A parcel operator sorts mixed boxes and mailing bags into roll cages, in halls whose layout changes several times a year. Fixed sorters cannot follow those changes. The operator needs a floor-running parcel sorting robot. It takes one parcel from an induction belt, carries it along a grid of floor codes, and hands it over level to a cage on either side of the lane.

Robots pass each other in neighbouring grid cells. They turn on the spot at crossings with a parcel aboard, and must not enter the next cell. The halls are dry, with paper dust, and people work beside the lanes. A stalled robot must be easy to push away by hand.

| Target or limit | Value |
|---|---|
| Yearly volume | 600 |
| Payload | 20 kg; one parcel up to 450 × 450 mm |
| Transfer height | 700 mm, fixed by cages and induction belts |
| Grid cell | 640 × 640 mm |
| Mass | up to 85 kg |
| Travel, fully loaded | 2 m/s; 1 m/s² |
| Quarter turn on the spot | 1.2 s |
| Hand-over | 1.2 m/s, either way |
| Floor | joints and humps up to 4 mm |
| Running time | 4.5 h on a full charge |
| Site charger | for 50.4 V packs; ends at 57.4 V, 24 A; pads 84 mm (minus) and 112 mm (plus) above the floor, pushing with 100 N |
| Emergency stop | takes a 200 N blow of the palm |
| Touch | stops when it touches something, on any side |
| Knock | 200 N sideways at transfer height, without damage |
| Cost aim | 6,000 euro to build; 60,000 euro for all tools |

# The design

**What the load does at 700 mm**

1. I budget 75 kg for the robot, so 95 kg moves. Three cases govern:
   - A 20 kg parcel over one end of the carrying surface.
   - The 200 N knock at transfer height.
   - A loaded start at 1 m/s².

**Turning in a cell that is too small to turn in**

2. The carrying surface turns on the base. If it were fixed to the base, even a 450 mm parcel between two 20 mm rails would need 490 × 450 mm, which sweeps a 665 mm circle. The cell is 640 mm. So the head counter-rotates and stays square to the grid while the round base turns beneath it.

3. The head is a short reversible belt. A tilting tray cannot draw a parcel in from the induction belt, and at 30° a 450 mm tray would lift one edge 225 mm above the other. The belt is 490 mm wide and runs on 60 mm rollers 482 mm apart, over a stainless slider bed. The conveyor measures 540 × 550 mm, with 498 mm between its side plates.

**Carrying and turning the head**

4. One crossed roller bearing, 55 × 120 × 15 mm, carries the head. Two spaced ball bearings would lengthen the stack of slip ring, reducer and motor that hangs below. The parcel at a roller gives 20 × 9.81 × 0.241 = 47 N m, and the knock adds 200 × 0.135 = 27 N m. Over the 85 mm pitch circle that is 2 × 74 / 0.085 = 1.7 kN. With the 200 N sideways and 0.44 × 370 N of weight it comes to 2.1 kN, against 29.5 kN static.

5. The slew motor hangs inside the column, with a 50:1 reducer. A slip ring passes power and signals, because base turns add up and would wind up a cable. A spring brake holds the head after a stop.

6. The column is an 80 × 80 × 3 mm steel tube. Its 74 mm inside takes the 70 mm bearing housing. At the lower cable port, 141 N m on about 17 cm³ gives 8 MPa. Three of the four servo drives and the switchgear hang on its outside, under a flared two-part shroud.

**Four drives**

| Axis | Needed | Available |
|---|---|---|
| Each wheel | (95 × 1 + 19 N rolling) × 0.075 / 2 = 4.3 N m | 0.64 × 9 × 0.92 = 5.3 N m rated |
| Base turn | 2.2 kg m² × 4.4 rad/s² = 10 N m | 2 × 5.3 / 0.075 × 0.2 = 28 N m |
| Slew, if the head itself turns | 1.6 kg m² × 4.4 rad/s² = 7 N m | 12 N m, the reducer's limit |
| Belt | 20 × 9.81 × 0.3 = 59 N | 2.94 N m / 0.03 m = 98 N |

The inertias take base, head and parcel as uniform bodies.

7. The wheel reducers are right-angled. An in-line motor of 112 mm with a 60 mm reducer needs 172 mm, and only 159 mm lies between the mounting face and the centre, where the code camera must look down. The motors therefore lie lengthwise.

8. The belt motor, which has a spring brake, lies inside the belt loop. A toothed belt in the left rail takes its torque to the drive roller. Its reducer sits on a slide, to tension that belt.

**Keeping grip on an uneven floor**

9. On a rigid frame, a hump under a castor would lift a drive wheel. Springs set for 75 kg would let the tall head nod at 95 kg. So both wheels and the rear castor sit on a rocker, pivoted 70 mm behind the axle, and the body stands on the pivots and the front castor.
   - The pivots take 190/260 = 73% of a centred body, and the wheels 120/190 = 63% of that. This is 46%, plus most of the drives' own weight.
   - With 20 kg on the rear roller, the front castor keeps about 164 − 129 = 35 N, for a 62 kg body.
   - A 4 mm hump under the wheels tilts the rocker 1.8°. The stops are at 2.9°.

**Power and people**

10. The 12 Ah pack enters from below into a keyed cradle, ahead of the camera. Two silver-plated copper contacts at the back meet the charger. They stay dead until the charger's pilot voltage is read.

11. A switching edge runs all round the base at 570 mm diameter. It and both contacts of each of the two stop buttons act on a two-channel relay, which removes drive torque, opens the main contactor and closes the brakes. A latching button lifts the brakes of wheels and head for pushing; a reserve battery feeds them when the pack is flat.

12. Cables pass the deck in grommets, climb the column and cross the slip ring. The belt motor's leads go round the belt's edge inside the left rail, so none shows outside.

**Making 600 a year on a small tool budget**

The tool limit rules out injection moulds for shells up to 560 mm across.

- Shells: vacuum formed and trimmed; PC-ABS, or opal PC for the light ring. Walls are 3 mm on base and pedestal and 2 mm on the rails, with sloping sides to leave the mould. The dark side band is 2 mm ABS, laser cut and rolled hot; the button recesses are formed from 1.5 mm ABS.
- Chassis (8 mm steel), deck (5 mm steel), side plates (4 mm 6061), carrier and brackets: laser cut, with bends where needed. Threads and dowel holes follow in jigs.
- Rocker arms and pivot blocks: milled 6061. Hubs, rollers, spindle and slew housing: turned. The housing's bearing seat and reducer pilot are cut in one chucking, so they share an axis.
- Column: tube and two plates, welded, then faced at the head.
- Tyres: TPU moulded onto the hubs, the one moulded piece.
- Bought: motors, reducers, bearings, castors, belts, slip ring, battery, servo drives, switchgear, computer and sensors. The three circuit boards are made to my own layout. Slew and belt motors share one frame size.

**Putting it together, and getting back in**

1. Fit camera well, bumper, switching edge and rim to the chassis, then rocker, wheels and skirt.
2. Add posts, front castor, lidar, camera and battery cradle.
3. Lower the deck on with column, button recesses and charge contacts; add electronics and upper shells.
4. Build the slew joint on the bench and lower it into the column. Add the carrier and close the shroud.
5. Build the conveyor on its left plate, slide on the belt, and add the right plate. Bolt it to the carrier from below.
6. Fit pans, rail covers, side panels, battery and hatch.

For service, three screws free half the shroud and uncover the switchgear. A wheel slides off its axle and drops through the chassis. Changing the battery needs a stand that gives access from below.

**Check against the brief**

- Volume: met by the processes chosen; 600 a year is 12 a week, or 12 × 12 = 144 formed shells and button recesses, and no step needs a large injection mould.
- Payload 20 kg: met by calculation for bearing, column and drives; the carrier, and the deck under the column, are to be tested.
- Parcel 450 × 450 mm: met; 498 mm between plates, 546 mm over the belt's ends.
- Transfer height: met, 700 mm. The head's sag under load is to be tested.
- Cell 640 mm: met with the head square; the turning base sweeps 588 mm over the stop button's head. If the head turns relative to the hall it sweeps about 766 mm, so the neighbouring cells must then be free. That breaks the limit: can the buyer have every hand-over run along the same axis of the grid, so that the head never has to turn?
- Mass: met as drawn, 75 of 85 kg by budget; to be weighed. The castors, scanner, second edge and ballast still to come must share the 10 kg left.
- Travel: met with the parcel centred, 2.6 m/s at 3,000 rpm; 4.3 of 5.3 N m at 1 m/s², or (105 × 1 + 21) × 0.075 / 2 = 4.7 N m with the ballast asked for under the knock. With the parcel over the rear roller such a start would lift the front castor, so the controller has the belt centre it before the robot drives off.
- Quarter turn in 1.2 s: met by calculation. It peaks at 150°/s, and the slew reaches 360°/s.
- Hand-over: met, 450 rpm gives 1.4 m/s either way. Without a brake a parcel would be held only while power is on. The belt motor's spring brake gives 0.32 × 5 × 32/24 / 0.03 = 71 N at the belt, which holds 20 kg up to 3.5 m/s².
- Floor 4 mm: met for one hump or joint, 1.8° of 2.9°. A hump under the wheels with one castor 4 mm down in a joint needs 2.7°, or 2.8° in reverse, when the castors have swung round. In reverse that leaves only about 0.1 mm under the arms, less than the chassis plate may be out of flat, so it is not assured. The gap under the rocker arms is therefore 5 mm; 4 mm would stop them at 2.3°. The chassis is cut out under the front of the wheel reducers, which stand only 5 mm above it and would strike it at the same angle. A hump under the wheels with both castors in joints at once needs about 3.5°, or 3.7° in reverse, and reaches the stops; with humps and joints exchanged, the wheels would hang and lose grip. This is still open: the arms' toes and heels must be cut back, the chassis's cut-outs lengthened, and new ones made under the rear ends of the wheel motors, to clear 3.7°.
- Running time: to be tested. 605 Wh over 4.5 h allows 134 W on average.
- Charger: pads met at 84 and 112 mm. The 100 N push gives 8.4 N m on a 3 mm steel bracket; on the 49 mm left beside its screw holes that is 114 MPa, and S235 yields at 235 MPa. The 57.4 V suits the pack's 14 cells at 4.1 V. But 24 A into 12 Ah is a 2C charge, for which the pack has no rating yet: its maker must confirm it, or another pack be chosen.
- Emergency stop: met by calculation; 200 N × 54 mm on a 3 mm bracket, with 59 mm left beside its screw holes, gives 122 of 235 MPa. One button at the front left would be out of reach from behind, so a second sits at the rear right, in series with it.
- Touch: missed above the edge. It senses all round the base, but only about 47 mm above the floor and 285 mm from the axis; the conveyor's corners reach 383 mm and sense nothing. The edge stands only 5 mm proud. It ends a push and does not cushion a hit at speed; that rests on the forward lidar. To be tested. The lidar must give way to a safety-rated scanner in the stop circuit, its field set by the measured stopping path, which will weigh on the cost aim. A second switching edge must run round the conveyor, through two more slip-ring ways. The scanner's place in the base, and how the edge crosses the removable pans and rail covers, have to be worked out. The model that follows has neither of them, nor the ballast and the wider stance asked for under the knock; all must be in it before release.
- Knock 200 N: missed if the push is steady, as 736 × 138 / 700 = 145 N on the diagonal already tips the empty robot. A short knock, and the strength under it, are to be tested. With ballast up to 85 kg and a parcel over one roller, the stance must widen until the tipping lines lie (200 × 700 + 196 × 241) / (834 + 196) = 182 mm from the axis. Four supports would then stand 182 × √2 = 257 mm out, where a castor no longer turns inside the 280 mm base, so at least two more castors are needed; their layout is to be worked out.
- Pushing by hand: possible with the brakes lifted, but how easy is not shown. Loaded, it takes 19 N of rolling resistance plus the drag of both wheel reducers and motors, which must be measured. With a flat pack the brakes would stay closed, so a reserve battery of 24 V and 0.7 Ah, kept charged from the 24 V supply, then feeds them through the release button. They take no more than 1 A, so it lasts 0.7 / 1 = 0.7 h.
- Dust: to be tested. The camera's lens and window are wiped through the chassis hole.
- Cost: not costed. Parts, labour and tools have to be priced against the 6,000 and 60,000 euro before release. Formed shells, laser-cut frames and catalogue drives serve it.

design.py (build123d, millimetres) builds the pieces and their assembly, and ends with product, the parts list, where each made piece names the folder of its shop programs. Its other words: bodies: what moves as one, the first standing still; joins: how the copies of a body hold; joints: a tree, each at 0 in the pose drawn; stops: copies that meet at the end of a range; couples: gears, screws, belts and cables; rolls: how it runs on the floor; cables: drawn only; order: each copy with the way it comes from, and how far; show: about six seconds of the product at work; along: threaded on before the wire is fixed; carries: the load of its use; yearly: how many are made in a year; spec: the ratings, loads, sizes and flows of such a product; drives: what moves each axis; tools: tool points with their payload. Part 1 of 4:

FILE: design.py
"""Floor-running parcel sorter: a round two-wheel base, a flared pedestal, and a belt conveyor that slews on top of it.

The robot drives toward -y, so its left side is +x.
"""

import functools
import math

from build123d import *


# ------------------------------------------------------------------ shop standards
CLEAR = {3: 3.4, 4: 4.5, 5: 5.5, 6: 6.6, 8: 9}  # clearance holes, ISO 273
PITCH = {3: 0.5, 4: 0.7, 5: 0.8, 6: 1, 8: 1.25, 16: 1}
CLINCH = {3: (4.2, 6.3, 1.5), 4: (5.4, 7.9, 2)}  # hole, body, height
KEYS = {3: (1.8, 1.4), 4: (2.5, 1.8), 6: (3.5, 2.8)}  # DIN 6885: depth in the shaft, depth in the hub
SHEET, BEND_R = 2, 2  # brackets
STOUT = 3  # sheet and bend radius of the brackets that take a hand's force
WALL, WALL_R = 3, 3  # formed covers
DRAFT, PAINT_T = 3, 0.04
LEAD_IN = 0.5
EDGE_BREAK = 0.3  # the programs take it off the laser-cut edges that a hand meets
PRESS, TIGHT = 0.09, 0.02  # interference of the rollers' plugs; how far a hole for a dowel or a turning outer ring is under size

# ------------------------------------------------------------------ skin of the base
BASE_R = 280
RIM_Z, RIM_TOP = 28, 43
SKIRT_Z, SKIRT_TOP = 51, 87
SHOULDER_Z, SHOULDER_TOP = 165, 190
LIGHT_TOP = 216
COVER_TOP = 230
# Outer profiles (r, height), each from its trimmed edge to the inner edge of its flange.
RIM = [(BASE_R, 0), (275, RIM_TOP - RIM_Z), (250, RIM_TOP - RIM_Z)]
SKIRT = [(BASE_R, 0), (278, SKIRT_TOP - SKIRT_Z), (254, SKIRT_TOP - SKIRT_Z)]
SHOULDER = [(BASE_R, 0), (277, SHOULDER_TOP - SHOULDER_Z), (244, SHOULDER_TOP - SHOULDER_Z)]
LIGHT_PLAY = 0.1  # under and over the light ring, which the top cover traps
LIGHT_H = LIGHT_TOP - SHOULDER_TOP - LIGHT_PLAY
LIGHT = [(272, LIGHT_PLAY), (268, 12), (246, LIGHT_H), (230, LIGHT_H)]
COVER_LIP = [(242, 0), (239, 9), (0, 9)]
COVER_CONE_R, COVER_SEAT, COVER_FULLNESS = 234, (175, 179), 7  # the cone rises to a squarish seat for the pedestal
COVER_OPENING, COVER_OPENING_R = 250, 30
BUMPER_IN, BUMPER_OUT, BUMPER_GAP = 254, 275, 4  # rubber cushion behind the safety edge
SAFETY_EDGE = (10, 7)  # depth and height of the switching strip in the dark groove; it stands 5 proud of the skin
EDGE_R, EDGE_Z = BUMPER_OUT + SAFETY_EDGE[0], (RIM_TOP + SKIRT_Z) / 2
PANEL_R, PANEL_T, SEAM = 279, 2, 0.5
PANEL_Z, PANEL_H = SKIRT_TOP + SEAM, SHOULDER_Z - SKIRT_TOP - 2 * SEAM
LIDAR_Z, LIDAR_WINDOW = 121, (100, 34, 14)  # width, height, corner radius
POD_Z, POD_ANGLE, POD_WINDOW = 128, 32.5, (74, 40, 8)
POD_MOUTH, POD_DEPTH, POD_WALL, POD_EDGE = 274, 22, 1.5, 2
STOP_POD_DEPTH = 8  # the stop button's head stands 14 proud of the band, and 10 when latched, for a palm and for fingers
BUTTON_D, BUTTON_HOLE, BUTTON_PITCH = 16, 16.2, 34  # 16 mm panel switches
STOP_NOTCH = (9.8, 1.7)  # reach and width: it takes the lug that holds the stop button against the twist of its release
PORT_W, PORT_Z, PORT_TOP, PORT_R = 64, 70, 126, 4  # charging opening
RIM_SCREW_R, SHOULDER_SCREW_R, RING_SCREWS = 258, 249, 8
SKIRT_POST_R, SKIRT_POST_ANGLES = 262, (10, 45, 80)  # in each quarter
PANEL_SCREW_Z, PANEL_BRACKET_W = (108, 148), 20
STRIP_R, STRIP_W, STRIP_H = 262.5, 10, 2.5  # LED strip, which also centres the light ring

# ------------------------------------------------------------------ pedestal
WAIST_Z, NECK_TOP = 546, 574  # the neck ends 3.5 under the slewing underpan: room for its sag under load, but not for a finger
WAIST, FOOT = (67, 87, 46, 5), (172, 176, 24, 10)  # half width, half depth, corner radius, crown of the face
FOOT_SCREW_X, FOOT_SCREW_Z = 73, 243
SHROUD_BRACKET_W, SHROUD_TAB, SHROUD_FOOT, SHROUD_FOOT_HOLE, SHROUD_PLAY = 14, 22, 29, 22, 0.1

# ------------------------------------------------------------------ frame
CHASSIS_R, CHASSIS_T, CHASSIS_Z = 269, 8, RIM_Z + WALL
FLOOR = CHASSIS_Z + CHASSIS_T
DECK_R, DECK_T, DECK_TOP = 264, 5, SHOULDER_TOP - WALL
DECK_Z = DECK_TOP - DECK_T
POST_D, POST_X, POST_Y = 20, 190, 120
HARNESS_HOLES, HARNESS_D = [(92, 0), (-92, 0), (0, -205), (105, 70), (-105, 70)], 30
COLUMN, COLUMN_WALL, COLUMN_R = 80, 3, 6
COLUMN_FOOT, COLUMN_FOOT_T, COLUMN_BOLTS, COLUMN_BORE = 140, 8, 110, 40
COLUMN_Z, MOTOR_PORT_Z, LEAD_PORT_Z = DECK_TOP + COLUMN_FOOT_T, 232, 457
HEAD_T, HEAD_PLATE, HEAD_LUG = 11, 12, 24  # faced after welding
HEAD_Z = WAIST_Z - HEAD_T / 2

# ------------------------------------------------------------------ wheel drives
WHEEL_D, WHEEL_W, TRACK, TREAD, TREAD_CROWN = 150, 40, 400, 8, 1
AXLE_Z, WHEEL_X = WHEEL_D / 2, (TRACK - WHEEL_W) / 2
HUB_D, HUB_L, HUB_RECESS, RETAINER_D, RETAINER_T = WHEEL_D - 2 * TREAD, 17, 118, 32, 5
HUB_RIB, LOCK_WASHER = (HUB_D + 4, 10), (10.8, 6.5, 1.8)  # the rib holds the tread sideways; its knurl and a bonding primer keep it from turning
AXLE_D, AXLE_COLLAR, AXLE_KEY = 20, 25, (6, 14)
WHEEL_SLOT, WHEEL_GAP = (64, 156, 8), 3  # a wheel slides off its axle and drops out through the slot
GEAR_SIDE, GEAR_BACK, GEAR_INPUT, WHEEL_RATIO = 62, 60, 55, 9  # right-angle reducer
# Servo motors with the usual 60 and 40 flanges.
SERVO_60 = dict(side=60, length=112, flange=7, pilot=50, circle=70, screw=5, shaft=14, out=30, newton_metres=0.64, hub=34, clamp=4)
SERVO_40 = dict(side=40, length=100, flange=5, pilot=30, circle=46, screw=4, shaft=8, out=25, newton_metres=0.48, hub=26, clamp=3)
BRAKED_40 = {**SERVO_40, "length": 135}
MOTOR_RPM, EFFICIENCY, OVERLOAD = 3000, 0.92, 3

# ------------------------------------------------------------------ castors and rocker
CASTOR_Y, CASTOR_D, CASTOR_H, CASTOR_TRAIL, CASTOR_WELL = 190, 60, 80, 20, 116
CASTOR_PLATE, CASTOR_PLATE_T, CASTOR_BOLTS = 62, 7, 48
BRIDGE_T, BRIDGE_W, BRIDGE_X, BRIDGE_FOOT, BRIDGE_BOLTS = 5, 64, 62, 100, (178, 40)
# Both drive wheels and the rear castor ride on one rocker, and the body stands on its pivots and the front castor.
# The drive wheels keep about half of the weight, empty or loaded, over dips and humps of 5 mm.
# The pivots lie so far back that 20 kg on the rear roller don't lift the front castor, and so high that braking doesn't unload the wheels.
PIVOT_Y, PIVOT_Z, PIVOT_PIN, PIVOT_PLAY = 70, 90, (12, 35), 0.2
ARM_X, ARM_T, ARM_NOSE, ARM_R, ARM_SLOPE, ARM_SINK = 159, 16, 36, 6, (84, 122), (10, 6)
ARM_GAP, ROCK = 5, 2.88  # under the arms, whose toes and heels stop on the chassis at this angle
REDUCER_WELL, REDUCER_WELL_AT = (92, 24, 4), (113, -22)  # cut out of the chassis, where the front of the wheel reducers dips
ARM_HEEL, BOLT_THREAD = 2 * PIVOT_Y + ARM_NOSE, 17
BUSH_D, BUSH_L, BUSH_FLANGE, BUSH_FLANGE_T, BUSH_PLAY = 18, 20, 24, 3, 0.03
PIVOT_PIN_D, PIVOT_PRESS = PIVOT_PIN[0] - BUSH_PLAY, 0.03  # f7, for the bush, whose bore closes to H7 in its block
PIVOT_SEAT = PIVOT_PIN_D - PIVOT_PRESS
PIVOT_X, PIVOT_T, PIVOT_L, PIVOT_TOE, PIVOT_TOP = ARM_X - PIVOT_PLAY - BUSH_FLANGE_T, 20, 64, 26, 17
PIVOT_BOLTS, PIVOT_DOWELS, DOWEL = (-22, 22), (-9, 9), (6, 14)
DOWEL_FLOAT, DOWEL_SLOT_W = 1, DOWEL[0] + 0.03  # one dowel places a pivot block; the other stands in a slot, and sets its heading
BEAM_T, BEAM_R, BEAM_X, BEAM_Y, BEAM_BAY, BEAM_BOLTS = 8, 248, 179, (126, 226), (134, 171), (138, 162)  # the bay clears the motors

# ------------------------------------------------------------------ electrics
BATTERY_VOLTS, CHARGE_VOLTS, LOGIC_VOLTS = 50.4, 57.4, 24  # the pack has 14 cells in series, which are charged to 4.1 V
# The pack goes in from below: a hatch presses it, through foam, into a cradle that hangs under a strap.
BATTERY, BATTERY_Y, BATTERY_PLAY, BATTERY_NOSE = (290, 74, 105), -86, 0.3, (80, 30, 10)
NOSE_X = 45  # off centre: a pack that is turned round stops 10 short, clear of both pins
GRIP, GRIP_BAR = (100, 54, 24), (14, 8)  # recessed handle in its underside
PAD, PAD_SQUEEZE, PAD_X = (70, 66, 6), 2, 105
BATTERY_Z = CHASSIS_Z + PAD[2] - PAD_SQUEEZE
CRADLE_Z, CRADLE_H, CRADLE_SCREWS = BATTERY_Z + BATTERY[2], 24, 200
POLE_D, POLE_L, POLES = 6, 9, 50  # the cradle's plus and minus pins
HATCH, HATCH_T, HATCH_SCREWS = (316, 88), 3, (304, 56)
STRAP_W, STRAP_FOOT, STRAP_SCREW_X = 24, 170, 161
# Drives, switchgear and power board hang on the column, where a half of the shroud uncovers them.
# Places on the tray count from the middle of the power board, with y downward.
TRAY_Z, TRAY_T, TRAY_POST, TRAY_SCREWS, DRIVE_Z = 354, 4, 8, (50, 84), 325
TRAY = [(72, -54), (72, 20), (100, 48), (100, 123)]  # half of its outline
CAMERA_HOLE, WINDOW_D, WINDOW_T, WELL_WALL = 80, 90, 2, 3
CAMERA_BRIDGE_X, CAMERA_BRIDGE_W, CAMERA_BRIDGE_FOOT, CAMERA_BRIDGE_SCREWS = 46, 70, 66, (118, 44)
CAMERA, CAMERA_SCREWS, LENS_D, LENS_Z, CAMERA_Z = 32, 22, 18, 80, 107
RING_LIGHT_D, RING_LIGHT_BORE, RING_LIGHT_POST_R, RING_LIGHT_DROP = 64, 24, 27, 15
LIDAR, LIDAR_BACK, LIDAR_SCREWS = (104, 44), -226, (48, 28)
HANGER_TAB, HANGER_SCREWS, HANGER_SCREW_IN = 40, 40, 30  # the tab by which a bracket hangs under the deck
POD_BRACKET_W, POD_BRACKET_Z = 70, 108
NUT_SEAT_D, NUT_SINK = 25, 1.5  # spot faces for the buttons' nuts: the stop button takes a panel of 3.5 at most
CHARGE_BLOCK, CHARGE_Y, CHARGE_SCREWS = (60, 52, 14), 248, 40
CHARGE_Z, TERMINAL_L, TERMINAL_HOLE = (PORT_Z + PORT_TOP) / 2, 14, 9
CONTACT, CONTACT_R, CONTACT_PITCH, CONTACT_SINK, CONTACT_SCREWS, CONTACT_THREAD, CONTACT_EDGE = (48, 14, 12), 4, 28, 4, 28, 7.5, 1
BOARD_T, BOARD_POST, BOARD_HOLE = 1.6, 8, 3.2
POWER_BOARD, POWER_SCREWS = (140, 100), (128, 88)
CONTROL_BOARD, CONTROL_AT, CONTROL_SCREWS = (120, 84), (0, -135), (110, 74)
POWER_PLUGS = {"battery": (0, 36), "chopper": (-44, 39), "tap": (22, 39), "converter": (61, 31), "link": (62, -8),
               "right drive": (-45, -34), "slew drive": (-15, -34), "conveyor": (15, -34), "left drive": (45, -34)}
CONTROL_PLUGS = {"contactor": (-42, 33), "link": (-26, 33), "computer": (-8, 33), "charge": (8, 33), "ring light": (22, 33), "supply": (40, 33),
                 "light strip": (-43, -33), "power": (-26, -33), "start": (-6, -33), "stop": (14, -33), "release": (34, -33),
                 "right brake": (-53, 14), "slew brake": (-53, 4), "left brake": (-53, -6), "reserve": (53, 4)}
RING_LIGHT_PLUG, RING_LIGHT_LEAD, POLE_PITCH, CABLE_BEND = (0, -25), 9, 7.2, 3.4
# Bought boxes: body (x, y, z), length over the ears, and the grid of their screws.
DRIVE = dict(body=(62, 90, 30), ears=110, screws=(48, 100), screw=3)
CONVERTER = dict(body=(58, 74, 24), ears=96, screws=(40, 86), screw=3)
COMPUTER = dict(body=(70, 104, 28), ears=126, screws=(52, 116), screw=3)
CONTACTOR = dict(body=(36, 42, 32), ears=64, screws=(0, 54), screw=4)
FUSE_HOLDER = dict(body=(24, 44, 16), ears=64, screws=(0, 54), screw=4)
ISOLATOR = dict(body=(48, 42, 32), ears=64, screws=(0, 54), screw=4)
SAFETY_RELAY = dict(body=(50, 74, 24), ears=96, screws=(40, 86), screw=3)
CHOPPER = dict(body=(58, 74, 24), ears=96, screws=(40, 86), screw=3)
RESERVE, RESERVE_AT = dict(body=(58, 74, 24), ears=96, screws=(40, 86), screw=3), (125, -131)
EAR_T, PLUG_Z, PLUG_X, PLUG_L = 2.5, 19, 10, 8
CONVERTER_AT, COMPUTER_AT, SAFETY_RELAY_AT, CHOPPER_AT, BELT_DRIVE_AT = (165, 0), (0, 140), (-165, -55), (-174, 60), (130, 0)
SWITCHGEAR_Y, ISOLATOR_X, CONTACTOR_X, FUSE_X = 88, 72, (-6, -48), (30, -84)  # contactors and fuses: main, charge

# ------------------------------------------------------------------ slew axis
RING_BORE, RING_D, RING_B, RING_PITCH, RING_INNER_PC, RING_OUTER_PC, RING_SINK = 55, 120, 15, 85, 65, 105, 5.4
RING_HOLES = 8
HOUSING_D, HOUSING_BORE, HOUSING_FLANGE_T, HOUSING_FLOOR, HOUSING_L, HOUSING_RELIEF = 70, 62, 6, 8, 80, 92
RING_Z = HEAD_Z + HEAD_T + HOUSING_FLANGE_T
HOUSING_Z, HOUSING_FLANGE, HOUSING_LIP = RING_Z - HOUSING_L, 124, 2
SPINDLE_D, SPINDLE_FLANGE, SPINDLE_FLANGE_T, SPINDLE_PILOT, SPINDLE_SPIGOT, SPINDLE_BORE = 20, 78, 7, 5, (50, 3), 14
SPINDLE_Z, SPINDLE_SEAT, SPINDLE_SLIT = HOUSING_Z + 12, 22, (2, 32)
COLLAR_D, COLLAR_W, COLLAR_Z, COLLAR_SCREW_R = 40, 12, SPINDLE_Z + 1.5, 15  # it clamps the slit spindle on the reducer's shaft: 25 N m without the key
HOUSING_OPENING = (22, 32)  # from the axis, and high: for the collar's key, the slip ring's lead with its plug, and a view of the torque pin
SLIP_D, SLIP_Z, SLIP_L, SLIP_COLLAR = 54, HOUSING_Z + 28, 50, (28, 8)
SLIP_PIN_R, SLIP_LEAD_R, ROTOR_LEAD_R, LEAD_SLEEVE = 24.5, 25.5, 17.5, (9, 1.25, 15)  # hole, wall, length
TORQUE_PIN, TORQUE_SLOT = (4, 35), (4.1, 8)  # it stands in the housing's floor, and holds the slip ring's stator by a radial slot
PLANET_D, PLANET_PILOT, PLANET_CIRCLE, SUN_REACH = 42, 20, 35, 42  # in-line planetary reducers
SLEW_GEAR = dict(length=72, shaft=12, out=34, key=(4, 20), ratio=50)
BELT_GEAR = dict(length=58, shaft=10, out=22, key=(3, 10), ratio=5)

# ------------------------------------------------------------------ conveyor
CARRY_Z, BELT_W, BELT_T = 700, 490, 2
ROLLER_D, ROLLER_Y = 60, 241
ROLLER_Z = CARRY_Z - BELT_T - ROLLER_D / 2
RAIL_X, RAIL_L, RAIL_H, RAIL_R, RAIL_DEPTH = 270, 550, 146, 14, 20
PAN_T, PAN_TOP = 2, 650
# Heights along the rails count from the rollers' axis.
RAIL_MID = -17
COVER_SCREW_Z = (-48, -14)
SENSOR_Y, SENSOR_Z, SENSOR_WINDOW = 205, 43, (16, 10, 2)
RAIL_WALL, RAIL_EDGE = 2, 2
PLATE_X, PLATE_T = 249, 4
CAVITY_X = PLATE_X + PLATE_T
CARRIER_Z, CARRIER_T, CARRIER_R, CARRIER_W, CARRIER_RIB, CARRIER_X = RING_Z + RING_B + SPINDLE_FLANGE_T, 4, 5, 180, 30, PLATE_X - 2
BAR, BAR_R, BAR_Y, BAR_SCREW_Z, BAR_STEP = (12, 40), 2, (-185, 0, 185), (-4, 12), 4  # the steps at the ends let the belt's guides pass
SEAT_L, SEAT_BOLT_X, SEAT_BOLTS, SEAT_FLOAT = 150, 225, 80, 2  # a flat bar on each side plate, by which the conveyor stands on the carrier
CARRIER_SCREW_Y, CARRIER_SCREW_Z = (-55, 0, 55), CARRIER_Z + CARRIER_T + BAR[0] / 2 - ROLLER_Z
PAN_X, PAN_NOTCH = PLATE_X - 0.2, 14
PAN_Z, PAN_FLANGE, PAN_FLANGE_Y, PAN_SCREW_Y, PAN_SCREW_Z = CARRIER_Z - PAN_T, 24, (115, 250), (130, 235), -75
BED_T, BED_LIP, BED_SCREW_X, BED_SCREW_Z = 1.5, 25, (-200, 0, 200), 13
BAR_Z = ROLLER_D / 2 - BED_T - BAR[1] / 2
BLOCK_T, BLOCK_Y, BLOCK_SCREW_Y = 13, 258, 265
TAKE_UP, TAKE_UP_X, TAKE_UP_SEAT, TAKE_UP_BORE = 17, CAVITY_X + BLOCK_T / 2, 267, 11
TAKE_UP_RANGE = (-3, TAKE_UP - 3)  # from the taut belt: outward for a long or worn belt, inward to slip its guides over the rollers
BLOCK_SPAN, BLOCK_SCREW_Z = (-58, 24), (-32, 15)
LUG_SPAN, LUG_SCREW_Z = (-70, -24), (-32, -62)
CABLE_WINDOW, CABLE_WINDOW_AT = (30, 66, 10), (-130, -23)
SENSOR, SENSOR_SCREWS, REFLECTOR_T = (34, 16, 12.5), 26, 4
ROLLER_L, TUBE_BORE, TUBE_SEAT, TUBE_SEAT_L = 474, 52, 54, 26
GUIDE, GUIDE_PLAY = (6, 4, 4), 0.5  # V-guide K6 under each edge of the belt, beside the ends of rollers and bed: root, tip, height
JOURNAL, BEARING_D, BEARING_B, BEARING_RELIEF = 12, 32, 10, 27  # ball bearing 6201
BEARING_X, SHOULDER_D = BELT_W / 2 - BEARING_B, 16
STUB_X, STUB_DISC, STUB_KEY = ROLLER_L / 2 - TUBE_SEAT_L, 18, (4, 10)
BEARING_FLOAT = 1  # the left bearing locates each roller; the drive roller's right one has no circlip, and stands off its housing's shoulder
HOUSE_D, HOUSE_L, HOUSE_SPIGOT, HOUSE_CIRCLE, HOUSE_BORE = 48, 18, (24, 3), 40, 19  # the bore lets a press sleeve reach the inner ring
BORE_CLIP, SHAFT_CLIP = (33.7, 1.3, 1.2), (11.5, 1.1, 1)  # DIN 472 and DIN 471: groove, its width, ring
IDLER_END, IDLER_JOURNAL = 266.5, JOURNAL - 0.01  # g6: the idler's inner rings stand still, and slide on it
# Shoulder and circlip groove on each side of the idler shaft: the right bearing floats between them.
IDLER_SEATS = {side: (BEARING_X - room, BEARING_X + BEARING_B + room) for side, room in ((1, 0), (-1, BEARING_FLOAT))}
TOOTH, TOOTH_LAND, TIMING_TEETH, TIMING_W, MOTOR_TEETH, ROLLER_TEETH = 5, 0.57, 70, 9, 24, 32  # GT 5M: 116 N at rated torque, on 11 teeth
PULLEY_X, PULLEY_W, PULLEY_CENTRES = CAVITY_X + 1, 12, 104.8
COVER_STOP, COVER_STOP_AT = 14, (202, 0)  # keeps a pushed cover off the pulleys
BELT_MOTOR_Y, MOTOR_SLIDE = ROLLER_Y - PULLEY_CENTRES, 3
SLIDE, SLIDE_T, SLIDE_SCREWS = (80, 44), 5, (64, 18)  # its screws lie clear of pulley and toothed belt
PARCEL, PARCEL_X = (310, 250, 210), -40

UP = (Align.CENTER, Align.CENTER, Align.MIN)
DOWN = (Align.CENTER, Align.CENTER, Align.MAX)
SIDES = (1, -1)


# ================================================================== helpers
def at(x, y, z, axis=(0, 0, 1), x_dir=None):
    """A place whose z points along axis."""
    return Location(Plane((x, y, z), x_dir=x_dir, z_dir=axis))


def grid(dx, dy, middle=(0, 0)):
    """The corners of a rectangle; two points if one side is 0."""
    return sorted({(middle[0] + i * dx / 2, middle[1] + j * dy / 2) for i in SIDES for j in SIDES})


def polar(r, angles):
    return [(r * math.cos(math.radians(a)), r * math.sin(math.radians(a))) for a in angles]


def around(r, count, start=0.0):
    return polar(r, [start + 360 * k / count for k in range(count)])


def beside(points, gap, level=False):
    """The polyline that runs gap to the left of points; level keeps its first point at the same height."""
    corners = [Vector(p) for p in points]
    left = [Vector(a.Y - b.Y, b.X - a.X).normalized() for a, b in zip(corners, corners[1:])]
    shifts = [Vector(1 / left[0].X, 0) if level else left[0], *((a + b) / (1 + a.dot(b)) for a, b in zip(left, left[1:])), left[-1]]
    return [((p + s * gap).X, (p + s * gap).Y) for p, s in zip(corners, shifts)]


def corner(sketch, point):
    return sketch.vertices().sort_by_distance(point)[0]


def strip(points, t, r, level=False):
    """Section of a bent sheet: it lies to the left of points, t thick, with inner radius r."""
    other = beside(points, t, level)
    with BuildSketch() as section:
        Polygon(*points, *other[::-1], align=None)
        for a, b, c, twin in zip(points, points[1:], points[2:], other[1:]):
            outer = (Vector(b) - Vector(a)).cross(Vector(c) - Vector(b)).Z > 0
            fillet(corner(section, b), r + t * outer)
            fillet(corner(section, twin), r + t * (not outer))
    return section.sketch


def hat(half, height, foot, t, r):
    """Section of a bridge with its feet turned out; half and height are inside sizes."""
    return strip([(-foot, 0), (-half, 0), (-half, height), (half, height), (half, 0), (foot, 0)], t, r)


def dish(profile, r):
    """A solid of revolution on z = 0 under the profile, whose corners are rounded."""
    outline = [(0, profile[0][1]), *profile[:-1], (0, profile[-1][1])]
    with BuildPart() as solid:
        with BuildSketch(Plane.XZ) as section:
            Polygon(*outline, align=None)
            for point in profile[1:-1]:
                fillet(corner(section, point), r)
        revolve(axis=Axis.Z)
    return solid.part


def pan(width, height, radius, depth, edge, below=0.0):
    """A drafted block on z = 0 with a rounded top edge; below carries its sides on downward."""
    grow = below * math.tan(math.radians(DRAFT))
    with BuildPart() as solid:
        with BuildSketch(Plane.XY.offset(-below)):
            RectangleRounded(width + 2 * grow, height + 2 * grow, radius + grow)
        extrude(amount=depth + below, taper=DRAFT)
        fillet(solid.edges().group_by(Axis.Z)[-1], edge)
    return solid.part


def tapped(d, depth):
    """A blind tapped hole, down from z = 0: the thread, and the core hole that runs on past it."""
    with BuildPart() as hole:
        Cylinder(d / 2, depth, align=DOWN)
        Cylinder((d - PITCH[d]) / 2, depth + 2 * PITCH[d], align=DOWN)
    return hole.part


def threads(d, places, length, male=False):
    """Threads of a bought part, each down the z of its place."""
    return [{"male": male, "d": d, "pitch": PITCH[d], "from": list(p.position), "to": list((p * Pos(0, 0, -length)).position)} for p in places]


# ================================================================== hole patterns and places that pieces share
RIM_HOLES = around(RIM_SCREW_R, RING_SCREWS, 180 / RING_SCREWS)
SHOULDER_HOLES = around(SHOULDER_SCREW_R, RING_SCREWS, 180 / RING_SCREWS)
SKIRT_ANGLES = [quarter + a for quarter in range(0, 360, 90) for a in SKIRT_POST_ANGLES]
PANEL_ANGLES = [side + way * SKIRT_POST_ANGLES[0] for side in (0, 180) for way in SIDES]
STAY_ANGLES = [a for a in SKIRT_ANGLES if 30 < a < 150 or a % 90 == 45]  # brackets that only back the panels
SKIRT_HOLES = polar(SKIRT_POST_R, SKIRT_ANGLES)
POST_HOLES = grid(2 * POST_X, 2 * POST_Y)
PIVOT_HOLES = [(s * (PIVOT_X - PIVOT_T / 2), PIVOT_Y + y) for s in SIDES for y in PIVOT_BOLTS]
DOWEL_HOLES = [(s * (PIVOT_X - PIVOT_T / 2), PIVOT_Y + y) for s in SIDES for y in PIVOT_DOWELS]
BEAM_HOLES = [(s * (ARM_X + ARM_T / 2), y) for s in SIDES for y in BEAM_BOLTS]
BRIDGE_HOLES = grid(*BRIDGE_BOLTS, (0, -CASTOR_Y))
CASTOR_HOLES = grid(CASTOR_BOLTS, CASTOR_BOLTS)
STRAP_HOLES = grid(2 * STRAP_SCREW_X, 0, (0, BATTERY_Y))
HATCH_HOLES = grid(*HATCH_SCREWS, (0, BATTERY_Y))
SEAT_HOLES = [(s * SEAT_BOLT_X, way * SEAT_BOLTS / 2) for s in SIDES for way in SIDES]
COLUMN_HOLES = grid(COLUMN_BOLTS, COLUMN_BOLTS)
OUTER_RING_HOLES = around(RING_OUTER_PC / 2, RING_HOLES, 180 / RING_HOLES)
INNER_RING_HOLES = around(RING_INNER_PC / 2, RING_HOLES, 180 / RING_HOLES)
PLANET_HOLES = around(PLANET_CIRCLE / 2, 4, 45)
HOUSE_HOLES = around(HOUSE_CIRCLE / 2, 3, 60)
POWER_HOLES, CONTROL_HOLES = grid(*POWER_SCREWS), grid(*CONTROL_SCREWS, CONTROL_AT)
RING_LIGHT_HOLES = around(RING_LIGHT_POST_R, 4, 45)

COLUMN_PORTS = [at(0, -COLUMN / 2, MOTOR_PORT_Z, (0, -1, 0)), at(COLUMN / 2, 0, LEAD_PORT_Z, (1, 0, 0))]
DRIVE_PLACES = [Rot(0, 0, a) * at(COLUMN / 2, 0, DRIVE_Z, (1, 0, 0), (0, -1, 0)) for a in (0, 180, -90)]
DRIVE_PLACES += [Pos(*BELT_DRIVE_AT, CARRIER_Z + CARRIER_T) * Rot(0, 0, -90)]
CONVERTER_PLACE, COMPUTER_PLACE = Pos(*CONVERTER_AT, DECK_TOP), Pos(*COMPUTER_AT, DECK_TOP) * Rot(0, 0, 90)
SAFETY_RELAY_PLACE, CHOPPER_PLACE = Pos(*SAFETY_RELAY_AT, DECK_TOP), Pos(*CHOPPER_AT, DECK_TOP) * Rot(0, 0, -90)
RESERVE_PLACE = Pos(*RESERVE_AT, DECK_TOP)
TRAY_FACE = at(0, COLUMN / 2 + TRAY_POST + TRAY_T, TRAY_Z, (0, 1, 0), (1, 0, 0))
TRAY_POSTS = [TRAY_FACE * Pos(x, y, -TRAY_T - TRAY_POST) for x, y in grid(*TRAY_SCREWS)]
ISOLATOR_PLACE = TRAY_FACE * Pos(ISOLATOR_X, SWITCHGEAR_Y)
CONTACTORS, FUSES = ([TRAY_FACE * Pos(x, SWITCHGEAR_Y) for x in row] for row in (CONTACTOR_X, FUSE_X))


def ear_screws(box, *places):
    return [place * Pos(x, y, EAR_T) for place in places for x, y in grid(*box["screws"])]


def plan(places):
    return [(p.position.X, p.position.Y) for p in places]


SWITCHGEAR_SCREWS = ear_screws(ISOLATOR, ISOLATOR_PLACE) + ear_screws(CONTACTOR, *CONTACTORS) + ear_screws(FUSE_HOLDER, *FUSES)
LOGIC_SCREWS = (ear_screws(CONVERTER, CONVERTER_PLACE) + ear_screws(COMPUTER, COMPUTER_PLACE)
                + ear_screws(SAFETY_RELAY, SAFETY_RELAY_PLACE) + ear_screws(CHOPPER, CHOPPER_PLACE) + ear_screws(RESERVE, RESERVE_PLACE))
TRAY_NUTS = {3: POWER_HOLES, 4: plan(TRAY_FACE.inverse() * place for place in SWITCHGEAR_SCREWS)}


def flange_holes(servo):
    return around(servo["circle"] / 2, 4, 45)


# Brackets that hang under the deck face -y with their front at y = 0.
POD_FLOORS = (POD_MOUTH - STOP_POD_DEPTH, POD_MOUTH - POD_DEPTH)
POD_HANGERS = [Rot(0, 0, s * POD_ANGLE) * Pos(0, POD_WALL - r, DECK_Z) for s, r in zip(SIDES, POD_FLOORS)]
CHARGE_HANGER = Rot(0, 0, 180) * Pos(0, -CHARGE_Y, DECK_Z)
REAR_HANGER = Rot(0, 0, 180) * POD_HANGERS[0]  # for the second stop button
HANGER_HOLES = grid(HANGER_SCREWS, 0, (0, HANGER_SCREW_IN))
HANGER_SCREW_PLACES = [place * Pos(x, y, DECK_T) for place in (*POD_HANGERS, CHARGE_HANGER, REAR_HANGER) for x, y in HANGER_HOLES]


# ================================================================== skin of the base
def formed_ring(profile, holes):
    with BuildPart() as ring:
        with BuildSketch(Plane.XZ):
            add(strip(profile, WALL, WALL_R, level=True))
        revolve(axis=Axis.Z)
        if holes:
            with Locations(*holes):
                Hole(CLEAR[4] / 2)
    return ring.part


def make_lower_rim():
    return formed_ring(RIM, RIM_HOLES)


def make_skirt():
    with BuildPart() as skirt:
        add(formed_ring(SKIRT, SKIRT_HOLES))
        with Locations((0, BASE_R, PORT_Z - SKIRT_Z)):  # foot of the charging opening
            Box(PORT_W, PORT_W, SKIRT_TOP, align=UP, mode=Mode.SUBTRACT)
    return skirt.part


def make_shoulder():
    return formed_ring(SHOULDER, SHOULDER_HOLES)


def make_light_ring():
    return formed_ring(LIGHT, [])


def make_bumper():
    with BuildPart() as bumper:
        with BuildSketch():
            Circle(BUMPER_OUT)
            Circle(BUMPER_IN, mode=Mode.SUBTRACT)
            with Locations((BUMPER_GAP / 2, BUMPER_GAP / 2)):
                Rectangle(BASE_R, BASE_R, align=Align.MIN, mode=Mode.INTERSECT)
            for angle in SKIRT_POST_ANGLES:  # notches round the skirt's posts
                with Locations(Rot(0, 0, angle) * Pos(BUMPER_IN, 0)):
                    SlotCenterToCenter(2 * (SKIRT_POST_R - BUMPER_IN), 12, mode=Mode.SUBTRACT)
        extrude(amount=SKIRT_Z - FLOOR)
    return bumper.part


def make_safety_edge():
    """Its ends meet on the -x side, where the lead goes in between two quarters of the bumper."""
    depth, height = SAFETY_EDGE
    with BuildPart() as edge:
        with BuildSketch(Plane.XZ) as section:
            with Locations((BUMPER_OUT + depth / 2, 0)):
                Rectangle(depth, height)
            fillet(section.vertices().group_by(Axis.X)[-1], 3)
        revolve(axis=Axis.Z)
        Box(2 * BASE_R, 2 * SEAM, 2 * height, align=(Align.MAX, Align.CENTER, Align.CENTER), mode=Mode.SUBTRACT)
    return edge.part


def panel(windows):
    """Half of the dark band, on the -y side, with windows (angle, height of the middle, width, height, corner radius)."""
    with BuildPart() as band:
        with BuildSketch():
            Circle(PANEL_R)
            Circle(PANEL_R - PANEL_T, mode=Mode.SUBTRACT)
            with Locations((0, -SEAM)):
                Rectangle(2 * BASE_R, BASE_R, align=(Align.CENTER, Align.MAX), mode=Mode.INTERSECT)
        extrude(amount=PANEL_H)
        for angle, z, *size in windows:
            with BuildSketch(Plane.XZ.rotated((0, 0, angle))):
                with Locations((0, z - PANEL_Z)):
                    RectangleRounded(*size)
            extrude(amount=BASE_R, mode=Mode.SUBTRACT)
        with Locations(*[Rot(0, 0, a) * at(PANEL_R, 0, z - PANEL_Z, (1, 0, 0)) for a in PANEL_ANGLES for z in PANEL_SCREW_Z]):
            Hole(CLEAR[3] / 2, 2 * PANEL_T)
    return band.part


FRONT_WINDOWS = [(0, LIDAR_Z, *LIDAR_WINDOW), *((s * POD_ANGLE, POD_Z, *POD_WINDOW) for s in SIDES)]
REAR_WINDOWS = [(0, CHARGE_Z, PORT_W, PORT_TOP - PORT_Z, PORT_R), (POD_ANGLE, POD_Z, *POD_WINDOW)]


def make_front_panel():
    return panel(FRONT_WINDOWS)


def make_rear_panel():
    return panel(REAR_WINDOWS)


def make_panel_bracket():
    face = PANEL_R - PANEL_T - SKIRT_POST_R - 0.2  # its edges touch the curved panel
    with BuildPart() as bracket:
        with BuildSketch(Plane.XZ):
            add(strip([(-7, 0), (face, 0), (face, PANEL_SCREW_Z[1] + 8 - SKIRT_TOP)], STOUT, STOUT))
        extrude(amount=PANEL_BRACKET_W / 2, both=True)
        Hole(CLEAR[4] / 2)
        with Locations(*[at(face, 0, z - SKIRT_TOP, (1, 0, 0)) for z in PANEL_SCREW_Z]):
            Hole(3 / 2, STOUT)
    return bracket.part


def cover_body(inset=0.0, below=0.0):
    """The top cover as a solid; with inset, the room under it."""
    lip = beside(COVER_LIP, inset, level=True)
    (r0, _), (r1, top) = lip[:2]
    lip[0] = (r0 + (r0 - r1) * below / top, -below)
    angles = range(0, 360, 5)
    seat = [polar(((abs(x) / COVER_SEAT[0]) ** COVER_FULLNESS + (abs(y) / COVER_SEAT[1]) ** COVER_FULLNESS) ** (-1 / COVER_FULLNESS) - inset / 3, [a])[0]
            for a, (x, y) in zip(angles, polar(1, angles))]
    with BuildPart() as cover:
        add(dish(lip, 2 + WALL - inset))
        for z, outline in ((top, polar(COVER_CONE_R - inset / 3, angles)), (COVER_TOP - LIGHT_TOP - inset, seat)):
            with BuildSketch(Plane.XY.offset(z)):
                add(Face(Wire([Edge.make_spline(outline, periodic=True, parameters=list(range(len(outline) + 1)))])))
        loft(ruled=True)
    return cover.part


def make_top_cover():
    with BuildPart() as cover:
        add(cover_body())
        add(cover_body(WALL, 1), mode=Mode.SUBTRACT)
        with BuildSketch():
            RectangleRounded(COVER_OPENING, COVER_OPENING, COVER_OPENING_R)
        extrude(amount=COVER_TOP - LIGHT_TOP, mode=Mode.SUBTRACT)
        with Locations(*COVER_HOLES):
            Hole(CLEAR[4] / 2)
    return cover.part


def button_pod(depth):
    """A cup behind each side window, open toward -z."""
    width, height, radius = POD_WINDOW
    with BuildPart() as pod:
        add(pan(width + 2 * POD_WALL, height + 2 * POD_WALL, radius + POD_WALL, depth + POD_WALL, POD_EDGE + POD_WALL))
        add(pan(width, height, radius, depth, POD_EDGE, 1), mode=Mode.SUBTRACT)
        with GridLocations(BUTTON_PITCH, 0, 2, 1):
            Hole(BUTTON_HOLE / 2)
    return pod.part


def make_button_pod():
    return button_pod(POD_DEPTH)


def make_stop_pod():
    with BuildPart() as pod:
        add(button_pod(STOP_POD_DEPTH))
        with Locations((-BUTTON_PITCH / 2, 0, STOP_POD_DEPTH)):
            Box(*STOP_NOTCH, POD_WALL, align=(Align.MIN, Align.CENTER, Align.MIN), mode=Mode.SUBTRACT)
    return pod.part


# ================================================================== pedestal
def shroud_section(z, inset, past):
    """Half of the pedestal's outline at z; every size flares as a parabola from the waist to the foot."""
    u = (WAIST_Z - z) / (WAIST_Z - COVER_TOP)
    a, b, r, crown = (waist + (foot - waist) * u * u for waist, foot in zip(WAIST, FOOT))
    da, db = (inset * math.hypot(1, 2 * u * (FOOT[k] - WAIST[k]) / (WAIST_Z - COVER_TOP)) for k in (0, 1))
    a, b, r, lean = a - da, b - db, r - da, math.tan(math.radians(DRAFT))
    x = a - (b - crown) * lean
    with BuildSketch(Plane.XY.offset(z - COVER_TOP)) as section:
        with BuildLine():
            Polyline((-x, crown - b), (-a - past * lean, past), (a + past * lean, past), (x, crown - b))
            ThreePointArc((x, crown - b), (0, -b), (-x, crown - b))
        make_face()
        fillet(section.vertices().group_by(Axis.Y)[0], r)
    return section.sketch


@functools.cache
def shroud_body(inset=0.0, past=0.0):
    """Half of the pedestal as a solid; with inset, the room in it, which runs past the seam and the ends."""
    low, high = COVER_TOP - past, NECK_TOP + past
    with BuildPart() as body:
        loft([shroud_section(low + (high - low) * k / 8, inset, past) for k in range(9)])
    return body.part


def on_shroud(x, z):
    """A place on the shroud's face, with z square to it."""
    point, normal = shroud_body().find_intersection_points(Axis((x, -BASE_R, z - COVER_TOP), (0, 1, 0)))[0]
    return at(*point, normal)


SHROUD_SEATS = [on_shroud(-FOOT_SCREW_X, FOOT_SCREW_Z), on_shroud(FOOT_SCREW_X, FOOT_SCREW_Z), on_shroud(0, WAIST_Z)]
SHROUD_PLACES = [Rot(0, 0, a) * Pos(0, 0, COVER_TOP) for a in (0, 180)]
SHROUD_SLOPE = math.asin(SHROUD_SEATS[0].z_axis.direction.Z)
SHROUD_TAB_HOLE = (SHROUD_SEATS[0] * Pos(0, 0, -WALL - SHROUD_PLAY)).position.Z / math.cos(SHROUD_SLOPE)


def under_seat(seat):
    """The place of the bracket behind a foot screw: its heel, with x pointing outward."""
    inside, normal = (seat * Pos(0, 0, -WALL - SHROUD_PLAY)).position, seat.z_axis.direction
    outward = Vector(normal.X, normal.Y).normalized()
    heel = inside + outward * SHROUD_TAB_HOLE * math.sin(SHROUD_SLOPE)
    return at(heel.X, heel.Y, 0, x_dir=outward)


SHROUD_BRACKETS = [place * under_seat(seat) for place in SHROUD_PLACES for seat in SHROUD_SEATS[:2]]
COVER_HOLES = plan(place * Pos(-SHROUD_FOOT_HOLE, 0) for place in SHROUD_BRACKETS)


def make_shroud():
    with BuildPart() as shroud:
        add(shroud_body())
        add(shroud_body(WALL, 1), mode=Mode.SUBTRACT)
        split(bisect_by=Plane.XZ.offset(SEAM / 2))
        with Locations(*SHROUD_SEATS):
            Hole(CLEAR[4] / 2, 2 * WALL)
    return shroud.part


SHROUD_NUT = Rot(0, -90 - math.degrees(SHROUD_SLOPE), 0) * Pos(SHROUD_TAB_HOLE, 0, SHEET)  # on the back of the bracket's tab


def make_shroud_bracket():
    tip = Vector(-math.sin(SHROUD_SLOPE), math.cos(SHROUD_SLOPE)) * SHROUD_TAB
    with BuildPart() as bracket:
        with BuildSketch(Plane.XZ):
            add(strip([(-SHROUD_FOOT, 0), (0, 0), (tip.X, tip.Y)], SHEET, BEND_R))
        extrude(amount=SHROUD_BRACKET_W / 2, both=True)
        with Locations((-SHROUD_FOOT_HOLE, 0, SHEET)):
            Hole(CLEAR[4] / 2, SHEET)
        with Locations(SHROUD_NUT):
            Hole(CLINCH[4][0] / 2, SHEET)
    return bracket.part


def make_column_tube():
    with BuildPart() as tube:
        with BuildSketch():
            RectangleRounded(COLUMN, COLUMN, COLUMN_R)
            RectangleRounded(COLUMN - 2 * COLUMN_WALL, COLUMN - 2 * COLUMN_WALL, COLUMN_R - COLUMN_WALL, mode=Mode.SUBTRACT)
        extrude(amount=HEAD_Z - COLUMN_Z)
        for d, places in ((HARNESS_D, COLUMN_PORTS), (4, TRAY_POSTS), (3, [place * Pos(0, 0, -EAR_T) for place in ear_screws(DRIVE, *DRIVE_PLACES[:3])])):
            with Locations(*[Pos(0, 0, -COLUMN_Z) * place for place in places]):
                Hole(d / 2, COLUMN_WALL)
    return tube.part


def make_column_foot():
    with BuildPart() as foot:
        with BuildSketch():
            RectangleRounded(COLUMN_FOOT, COLUMN_FOOT, 12)
        extrude(amount=COLUMN_FOOT_T)
        Hole(COLUMN_BORE / 2)
        with Locations(*COLUMN_HOLES):
            Hole(CLEAR[8] / 2)
    return foot.part


def make_column_head():
    reach = WAIST[1] - WALL - 0.05  # the lugs end at the shroud
    with BuildPart() as head:
        with BuildSketch() as outline:
            Circle(RING_D / 2)
            SlotOverall(2 * reach, HEAD_LUG, rotation=90)
            fillet([v for v in outline.vertices() if abs(math.hypot(v.X, v.Y) - RING_D / 2) < 0.01 and abs(v.Y) > 1], 6)
        extrude(amount=HEAD_T)
        Hole(HOUSING_D / 2 + 0.3)
        with Locations(*OUTER_RING_HOLES):
            Hole(5 / 2)
        with Locations(*[at(0, s * reach, HEAD_T / 2, (0, s, 0)) for s in SIDES]):
            add(tapped(4, 11), mode=Mode.SUBTRACT)
    return head.part


# ================================================================== frame
def make_chassis():
    with BuildPart() as chassis:
        with BuildSketch():
            Circle(CHASSIS_R)
            Circle(CAMERA_HOLE / 2, mode=Mode.SUBTRACT)
            with GridLocations(0, 2 * CASTOR_Y, 1, 2):
                Circle(CASTOR_WELL / 2, mode=Mode.SUBTRACT)
            with GridLocations(2 * (WHEEL_X - WHEEL_GAP) + WHEEL_SLOT[0], 0, 2, 1):
                RectangleRounded(*WHEEL_SLOT, mode=Mode.SUBTRACT)
            with Locations(*grid(2 * REDUCER_WELL_AT[0], 0, (0, REDUCER_WELL_AT[1]))):
                RectangleRounded(*REDUCER_WELL, mode=Mode.SUBTRACT)
            with Locations((0, BATTERY_Y)):
                RectangleRounded(BATTERY[0] + 1, BATTERY[1] + 1, 3, mode=Mode.SUBTRACT)
        extrude(amount=CHASSIS_T)
        for d, holes in ((CLEAR[8], POST_HOLES + PIVOT_HOLES), (DOWEL[0] - TIGHT, DOWEL_HOLES), (6, BRIDGE_HOLES), (5, STRAP_HOLES + HATCH_HOLES),
                         (4, RIM_HOLES + SKIRT_HOLES + grid(*CAMERA_BRIDGE_SCREWS))):
            with Locations(*holes):
                Hole(d / 2)
    return chassis.part


def make_deck():
    with BuildPart() as deck:
        Cylinder(DECK_R, DECK_T, align=UP)
        Hole(COLUMN_BORE / 2)
        for d, holes in ((HARNESS_D, HARNESS_HOLES), (CLEAR[8], POST_HOLES + COLUMN_HOLES), (CLEAR[4], plan(HANGER_SCREW_PLACES)),
                         (4, SHOULDER_HOLES + COVER_HOLES), (3, CONTROL_HOLES + plan(LOGIC_SCREWS))):
            with Locations(*holes):
                Hole(d / 2)
    return deck.part


def make_deck_post():
    with BuildPart() as post:
        Cylinder(POST_D / 2, DECK_Z - FLOOR, align=UP)
        chamfer(post.edges().filter_by(GeomType.CIRCLE), LEAD_IN)
        with Locations(Pos(0, 0, DECK_Z - FLOOR), at(0, 0, 0, (0, 0, -1))):
            add(tapped(8, 18), mode=Mode.SUBTRACT)
    return post.part


# ================================================================== wheel drives
def rocker_arm(side):
    """The reducer's face lies on z = 0, with its axis at the origin; y is up, and the heel lies toward side."""
    sole, seat = FLOOR + ARM_GAP - AXLE_Z, CASTOR_H - AXLE_Z
    corners = [(-ARM_NOSE, sole), (ARM_HEEL, sole), (ARM_HEEL, seat), (ARM_SLOPE[1], seat), (ARM_SLOPE[0], ARM_NOSE), (-ARM_NOSE, ARM_NOSE)]
    with BuildPart() as arm:
        with BuildSketch() as outline:
            Polygon(*[(side * x, y) for x, y in corners][::side], align=None)
            fillet(outline.vertices(), ARM_R)
        extrude(amount=ARM_T)
        Hole(SERVO_60["pilot"] / 2)  # H7
        with Locations((side * PIVOT_Y, PIVOT_Z - AXLE_Z)):
            Hole(PIVOT_SEAT / 2)
        chamfer(arm.faces().sort_by(Axis.Z)[0].inner_wires().edges(), LEAD_IN)
        with Locations(*[(x, y, ARM_T) for x, y in flange_holes(SERVO_60)]):
            CounterBoreHole(CLEAR[5] / 2, ARM_SINK[0] / 2, ARM_SINK[1])
        with Locations(*[at(side * y, seat, ARM_T / 2, (0, 1, 0)) for y in BEAM_BOLTS]):
            add(tapped(8, BOLT_THREAD), mode=Mode.SUBTRACT)
    return arm.part


def make_left_rocker_arm():
    return rocker_arm(1)


def make_right_rocker_arm():
    return rocker_arm(-1)


def make_pivot_block():
    """The bush's flange lies on z = 0, with the pivot at the origin; y is up."""
    sole = FLOOR - PIVOT_Z
    with BuildPart() as block:
        with BuildSketch() as outline:
            half = [(PIVOT_L / 2, sole), (PIVOT_L / 2, sole + PIVOT_TOE), (PIVOT_TOP, PIVOT_TOP)]
            Polygon(*half, *[(-x, y) for x, y in half[::-1]], align=None)
            fillet(outline.vertices().sort_by(Axis.Y)[2:], 10)
        extrude(amount=PIVOT_T)
        Hole(BUSH_D / 2)  # H7
        chamfer(block.faces().sort_by(Axis.Z)[0].inner_wires().edges(), LEAD_IN)
        with Locations(*[at(x, sole, PIVOT_T / 2, (0, -1, 0)) for x in PIVOT_BOLTS]):
            add(tapped(8, BOLT_THREAD), mode=Mode.SUBTRACT)
        with BuildSketch(Plane.XZ.offset(-sole)):
            with Locations((PIVOT_DOWELS[0], PIVOT_T / 2)):
                Circle(DOWEL[0] / 2)  # H7
            with Locations((PIVOT_DOWELS[1], PIVOT_T / 2)):
                SlotCenterToCenter(DOWEL_FLOAT, DOWEL_SLOT_W)
        extrude(amount=-DOWEL[1] / 2, mode=Mode.SUBTRACT)
    return block.part


def make_rocker_beam():
    """It ties the arms' heels together behind the motors, and carries the rear castor."""
    with BuildPart() as beam:
        with BuildSketch() as outline:
            with Locations((0, BEAM_Y[0])):
                Rectangle(2 * BEAM_X, BEAM_Y[1] - BEAM_Y[0], align=(Align.CENTER, Align.MIN))
            Circle(BEAM_R, mode=Mode.INTERSECT)
            Rectangle(2 * BEAM_BAY[0], 2 * BEAM_BAY[1], mode=Mode.SUBTRACT)
            with Locations((0, CASTOR_Y)):
                Rectangle(CASTOR_PLATE + 30, 2 * (BEAM_Y[1] - CASTOR_Y))
            fillet(outline.vertices(), 6)
        extrude(amount=BEAM_T)
        for d, holes in ((CLEAR[6], grid(CASTOR_BOLTS, CASTOR_BOLTS, (0, CASTOR_Y))), (CLEAR[8], BEAM_HOLES)):
            with Locations(*holes):
                Hole(d / 2)
    return beam.part


def keyway(bore, key, length):
    """The keyway of a hub, toward +x."""
    with BuildPart() as slot:
        Box(bore / 2 + KEYS[key][1], key, length, align=(Align.MIN, Align.CENTER, Align.MIN))
    return slot.part


def key_seat(shaft, key, z):
    """Where a key lies in a shaft along z, toward +x."""
    return at(shaft / 2 - KEYS[key[0]][0], 0, z, (1, 0, 0), (0, 0, 1))

def make_key(width, length):
    with BuildPart() as key:
        with BuildSketch():
            SlotOverall(length, width)
        extrude(amount=width)
    return key.part


def make_wheel_hub():
    with BuildPart() as hub:
        Cylinder(HUB_D / 2, WHEEL_W, align=UP)
        with Locations((0, 0, WHEEL_W / 2)):
            Cylinder(HUB_RIB[0] / 2, HUB_RIB[1])
        with Locations((0, 0, WHEEL_W)):
            CounterBoreHole(AXLE_D / 2, HUB_RECESS / 2, WHEEL_W - HUB_L)  # H7
        chamfer(hub.edges().filter_by(GeomType.CIRCLE).filter_by(lambda e: e.radius < HUB_RECESS / 2 - 1), LEAD_IN)
        add(keyway(AXLE_D, AXLE_KEY[0], WHEEL_W), mode=Mode.SUBTRACT)
    return hub.part


def make_wheel_retainer():
    return make_tube(RETAINER_D, CLEAR[6], RETAINER_T)


def make_tyre():
    edge = WHEEL_D / 2 - TREAD_CROWN
    with BuildPart() as tyre:
        with BuildSketch(Plane.XZ) as section:
            with BuildLine():
                Polyline((edge, 0), (HUB_D / 2, 0), (HUB_D / 2, WHEEL_W), (edge, WHEEL_W))
                ThreePointArc((edge, WHEEL_W), (WHEEL_D / 2, WHEEL_W / 2), (edge, 0))
            make_face()
            fillet(section.vertices().group_by(Axis.X)[-1], 3)
            with Locations((0, WHEEL_W / 2)):
                Rectangle(*HUB_RIB, mode=Mode.SUBTRACT)
        revolve(axis=Axis.Z)
    return tyre.part


def make_servo_case(servo):
    """The flange's face lies on z = 0, and the leads leave toward the back, on the +y side."""
    side, length = servo["side"], servo["length"]
    with BuildPart() as case:
        with BuildSketch():
            RectangleRounded(side, side, side / 15)
        extrude(amount=-length)
        with Locations(*[Pos(0, 0, -servo["flange"]) * Rot(0, 0, a) * Pos(servo["circle"] / 2 - servo["screw"], 0) for a in range(45, 360, 90)]):
            Box(side, side, length, align=(Align.MIN, Align.CENTER, Align.MAX), mode=Mode.SUBTRACT)  # room for the screws
        Cylinder(servo["pilot"] / 2, 2.5, align=UP)
        with Locations((0, side / 2, 22 - length)):
            Box(0.45 * side, 18, 24)  # power and encoder sockets
        with Locations(*flange_holes(servo)):
            Hole(CLEAR[servo["screw"]] / 2, servo["flange"])
        Hole(servo["shaft"] / 2 + 0.1, length - 15)
        with Locations((0, 0, -15)):
            Cylinder(side / 4 + 0.4, length - 55, align=DOWN, mode=Mode.SUBTRACT)
    return case.part


def make_servo_rotor(servo):
    with BuildPart() as rotor:
        with Locations((0, 0, servo["out"])):
            Cylinder(servo["shaft"] / 2, servo["out"] + servo["length"] - 16, align=DOWN)
        with Locations((0, 0, -15.1)):
            Cylinder(servo["side"] / 4, servo["length"] - 55.2, align=DOWN)
    return rotor.part


# The right-angle reducer's output face lies on z = 0; its motor comes from +y.
GEAR_MOTOR = at(0, GEAR_INPUT, -GEAR_BACK, (0, -1, 0), (1, 0, 0))
GEAR_TAPS = [Pos(x, y) for x, y in flange_holes(SERVO_60)] + [GEAR_MOTOR * at(x, y, 0, (0, 0, -1)) for x, y in flange_holes(SERVO_60)]
AXLE_START = WHEEL_X - ARM_X
AXLE_END, AXLE_KEY_AT = AXLE_START + HUB_L - 1, key_seat(AXLE_D, AXLE_KEY, AXLE_START + (HUB_L - 1) / 2)


def make_wheel_reducer_housing():
    with BuildPart() as housing:
        with BuildSketch():
            RectangleRounded(GEAR_SIDE, GEAR_SIDE, 4)
        extrude(amount=-12)
        Cylinder(GEAR_SIDE / 2 - 1, GEAR_BACK, align=DOWN)
        with BuildSketch(Plane(GEAR_MOTOR)):
            RectangleRounded(GEAR_SIDE, GEAR_SIDE, 4)
        extrude(amount=GEAR_INPUT + GEAR_SIDE / 2)
        Cylinder(SERVO_60["pilot"] / 2 - 0.01, 5, align=UP)
        Hole(AXLE_COLLAR / 2 + 0.1, GEAR_BACK + 14)
        with Locations((0, 0, -12)):
            Cylinder(24.5, 14, align=DOWN, mode=Mode.SUBTRACT)  # planet stage
        with Locations(GEAR_MOTOR):
            add(motor_adapter(SERVO_60, GEAR_INPUT), mode=Mode.SUBTRACT)
        with Locations(*GEAR_TAPS):
            Cylinder(5 / 2, 11, align=DOWN, mode=Mode.SUBTRACT)
    return housing.part


def make_wheel_reducer_output():
    with BuildPart() as shaft:
        with Locations((0, 0, AXLE_START)):
            Cylinder(AXLE_COLLAR / 2, AXLE_START + GEAR_BACK + 13, align=DOWN)
        Cylinder(AXLE_D / 2 - 0.01, AXLE_END, align=UP)
        chamfer(shaft.edges().sort_by(Axis.Z)[-1], LEAD_IN)
        with Locations((0, 0, -12.1)):
            Cylinder(24, 13.8, align=DOWN)  # planet carrier
        with Locations(AXLE_KEY_AT):
            add(make_key(*AXLE_KEY), mode=Mode.SUBTRACT)
        with Locations((0, 0, AXLE_END)):
            Cylinder(6 / 2, 16, align=DOWN, mode=Mode.SUBTRACT)
    return shaft.part


def clamp_seat(servo):
    """The screw across the slit of a reducer's clamping hub."""
    return at(servo["shaft"] / 2 + servo["clamp"], 3, 10, (0, 1, 0))


def clamp_thread(servo):
    return threads(servo["clamp"], [clamp_seat(servo) * Pos(0, 0, -3.5)], servo["hub"] / 4 + 0.5)


def make_reducer_input(servo, reach):
    """The clamping hub on a motor's shaft, from the motor's face at z = 0, and its pinion."""
    d = servo["clamp"]
    with BuildPart() as hub:
        with Locations((0, 0, 4)):
            Cylinder(servo["hub"] / 2, servo["out"], align=UP)
            Cylinder(servo["shaft"] / 2 - 0.5, reach - 4, align=UP)
        Cylinder(servo["shaft"] / 2, servo["out"] + 1, align=UP, mode=Mode.SUBTRACT)
        Box(servo["hub"], 1, servo["out"] + 1, align=(Align.MIN, Align.CENTER, Align.MIN), mode=Mode.SUBTRACT)
        with Locations(clamp_seat(servo)):
            Cylinder(d, servo["hub"], align=UP, mode=Mode.SUBTRACT)
            Cylinder(CLEAR[d] / 2, 3, align=DOWN, mode=Mode.SUBTRACT)
            Hole(d / 2, servo["hub"])
    return hub.part


def motor_adapter(servo, reach):
    """The room for the motor's pilot and the clamping hub, with the way in for the clamp's screw."""
    with BuildPart() as room:
        Cylinder(servo["pilot"] / 2 + 0.01, 3, align=UP)
        Cylinder(servo["hub"] / 2 + 0.2, servo["out"] + 4.2, align=UP)
        Cylinder(servo["shaft"] / 2 - 0.4, reach, align=UP)
        with Locations(clamp_seat(servo)):
            Cylinder(servo["clamp"], servo["side"] / 2 + 2, align=UP)
    return room.part


def planet_motor(gear):
    return Pos(0, 0, -gear["length"])


def planet_taps(gear):
    return [Pos(x, y) for x, y in PLANET_HOLES] + [planet_motor(gear) * at(x, y, 0, (0, 0, -1)) for x, y in flange_holes(SERVO_40)]


def planet_key(gear):
    return key_seat(gear["shaft"], gear["key"], gear["out"] - 1 - gear["key"][1] / 2)
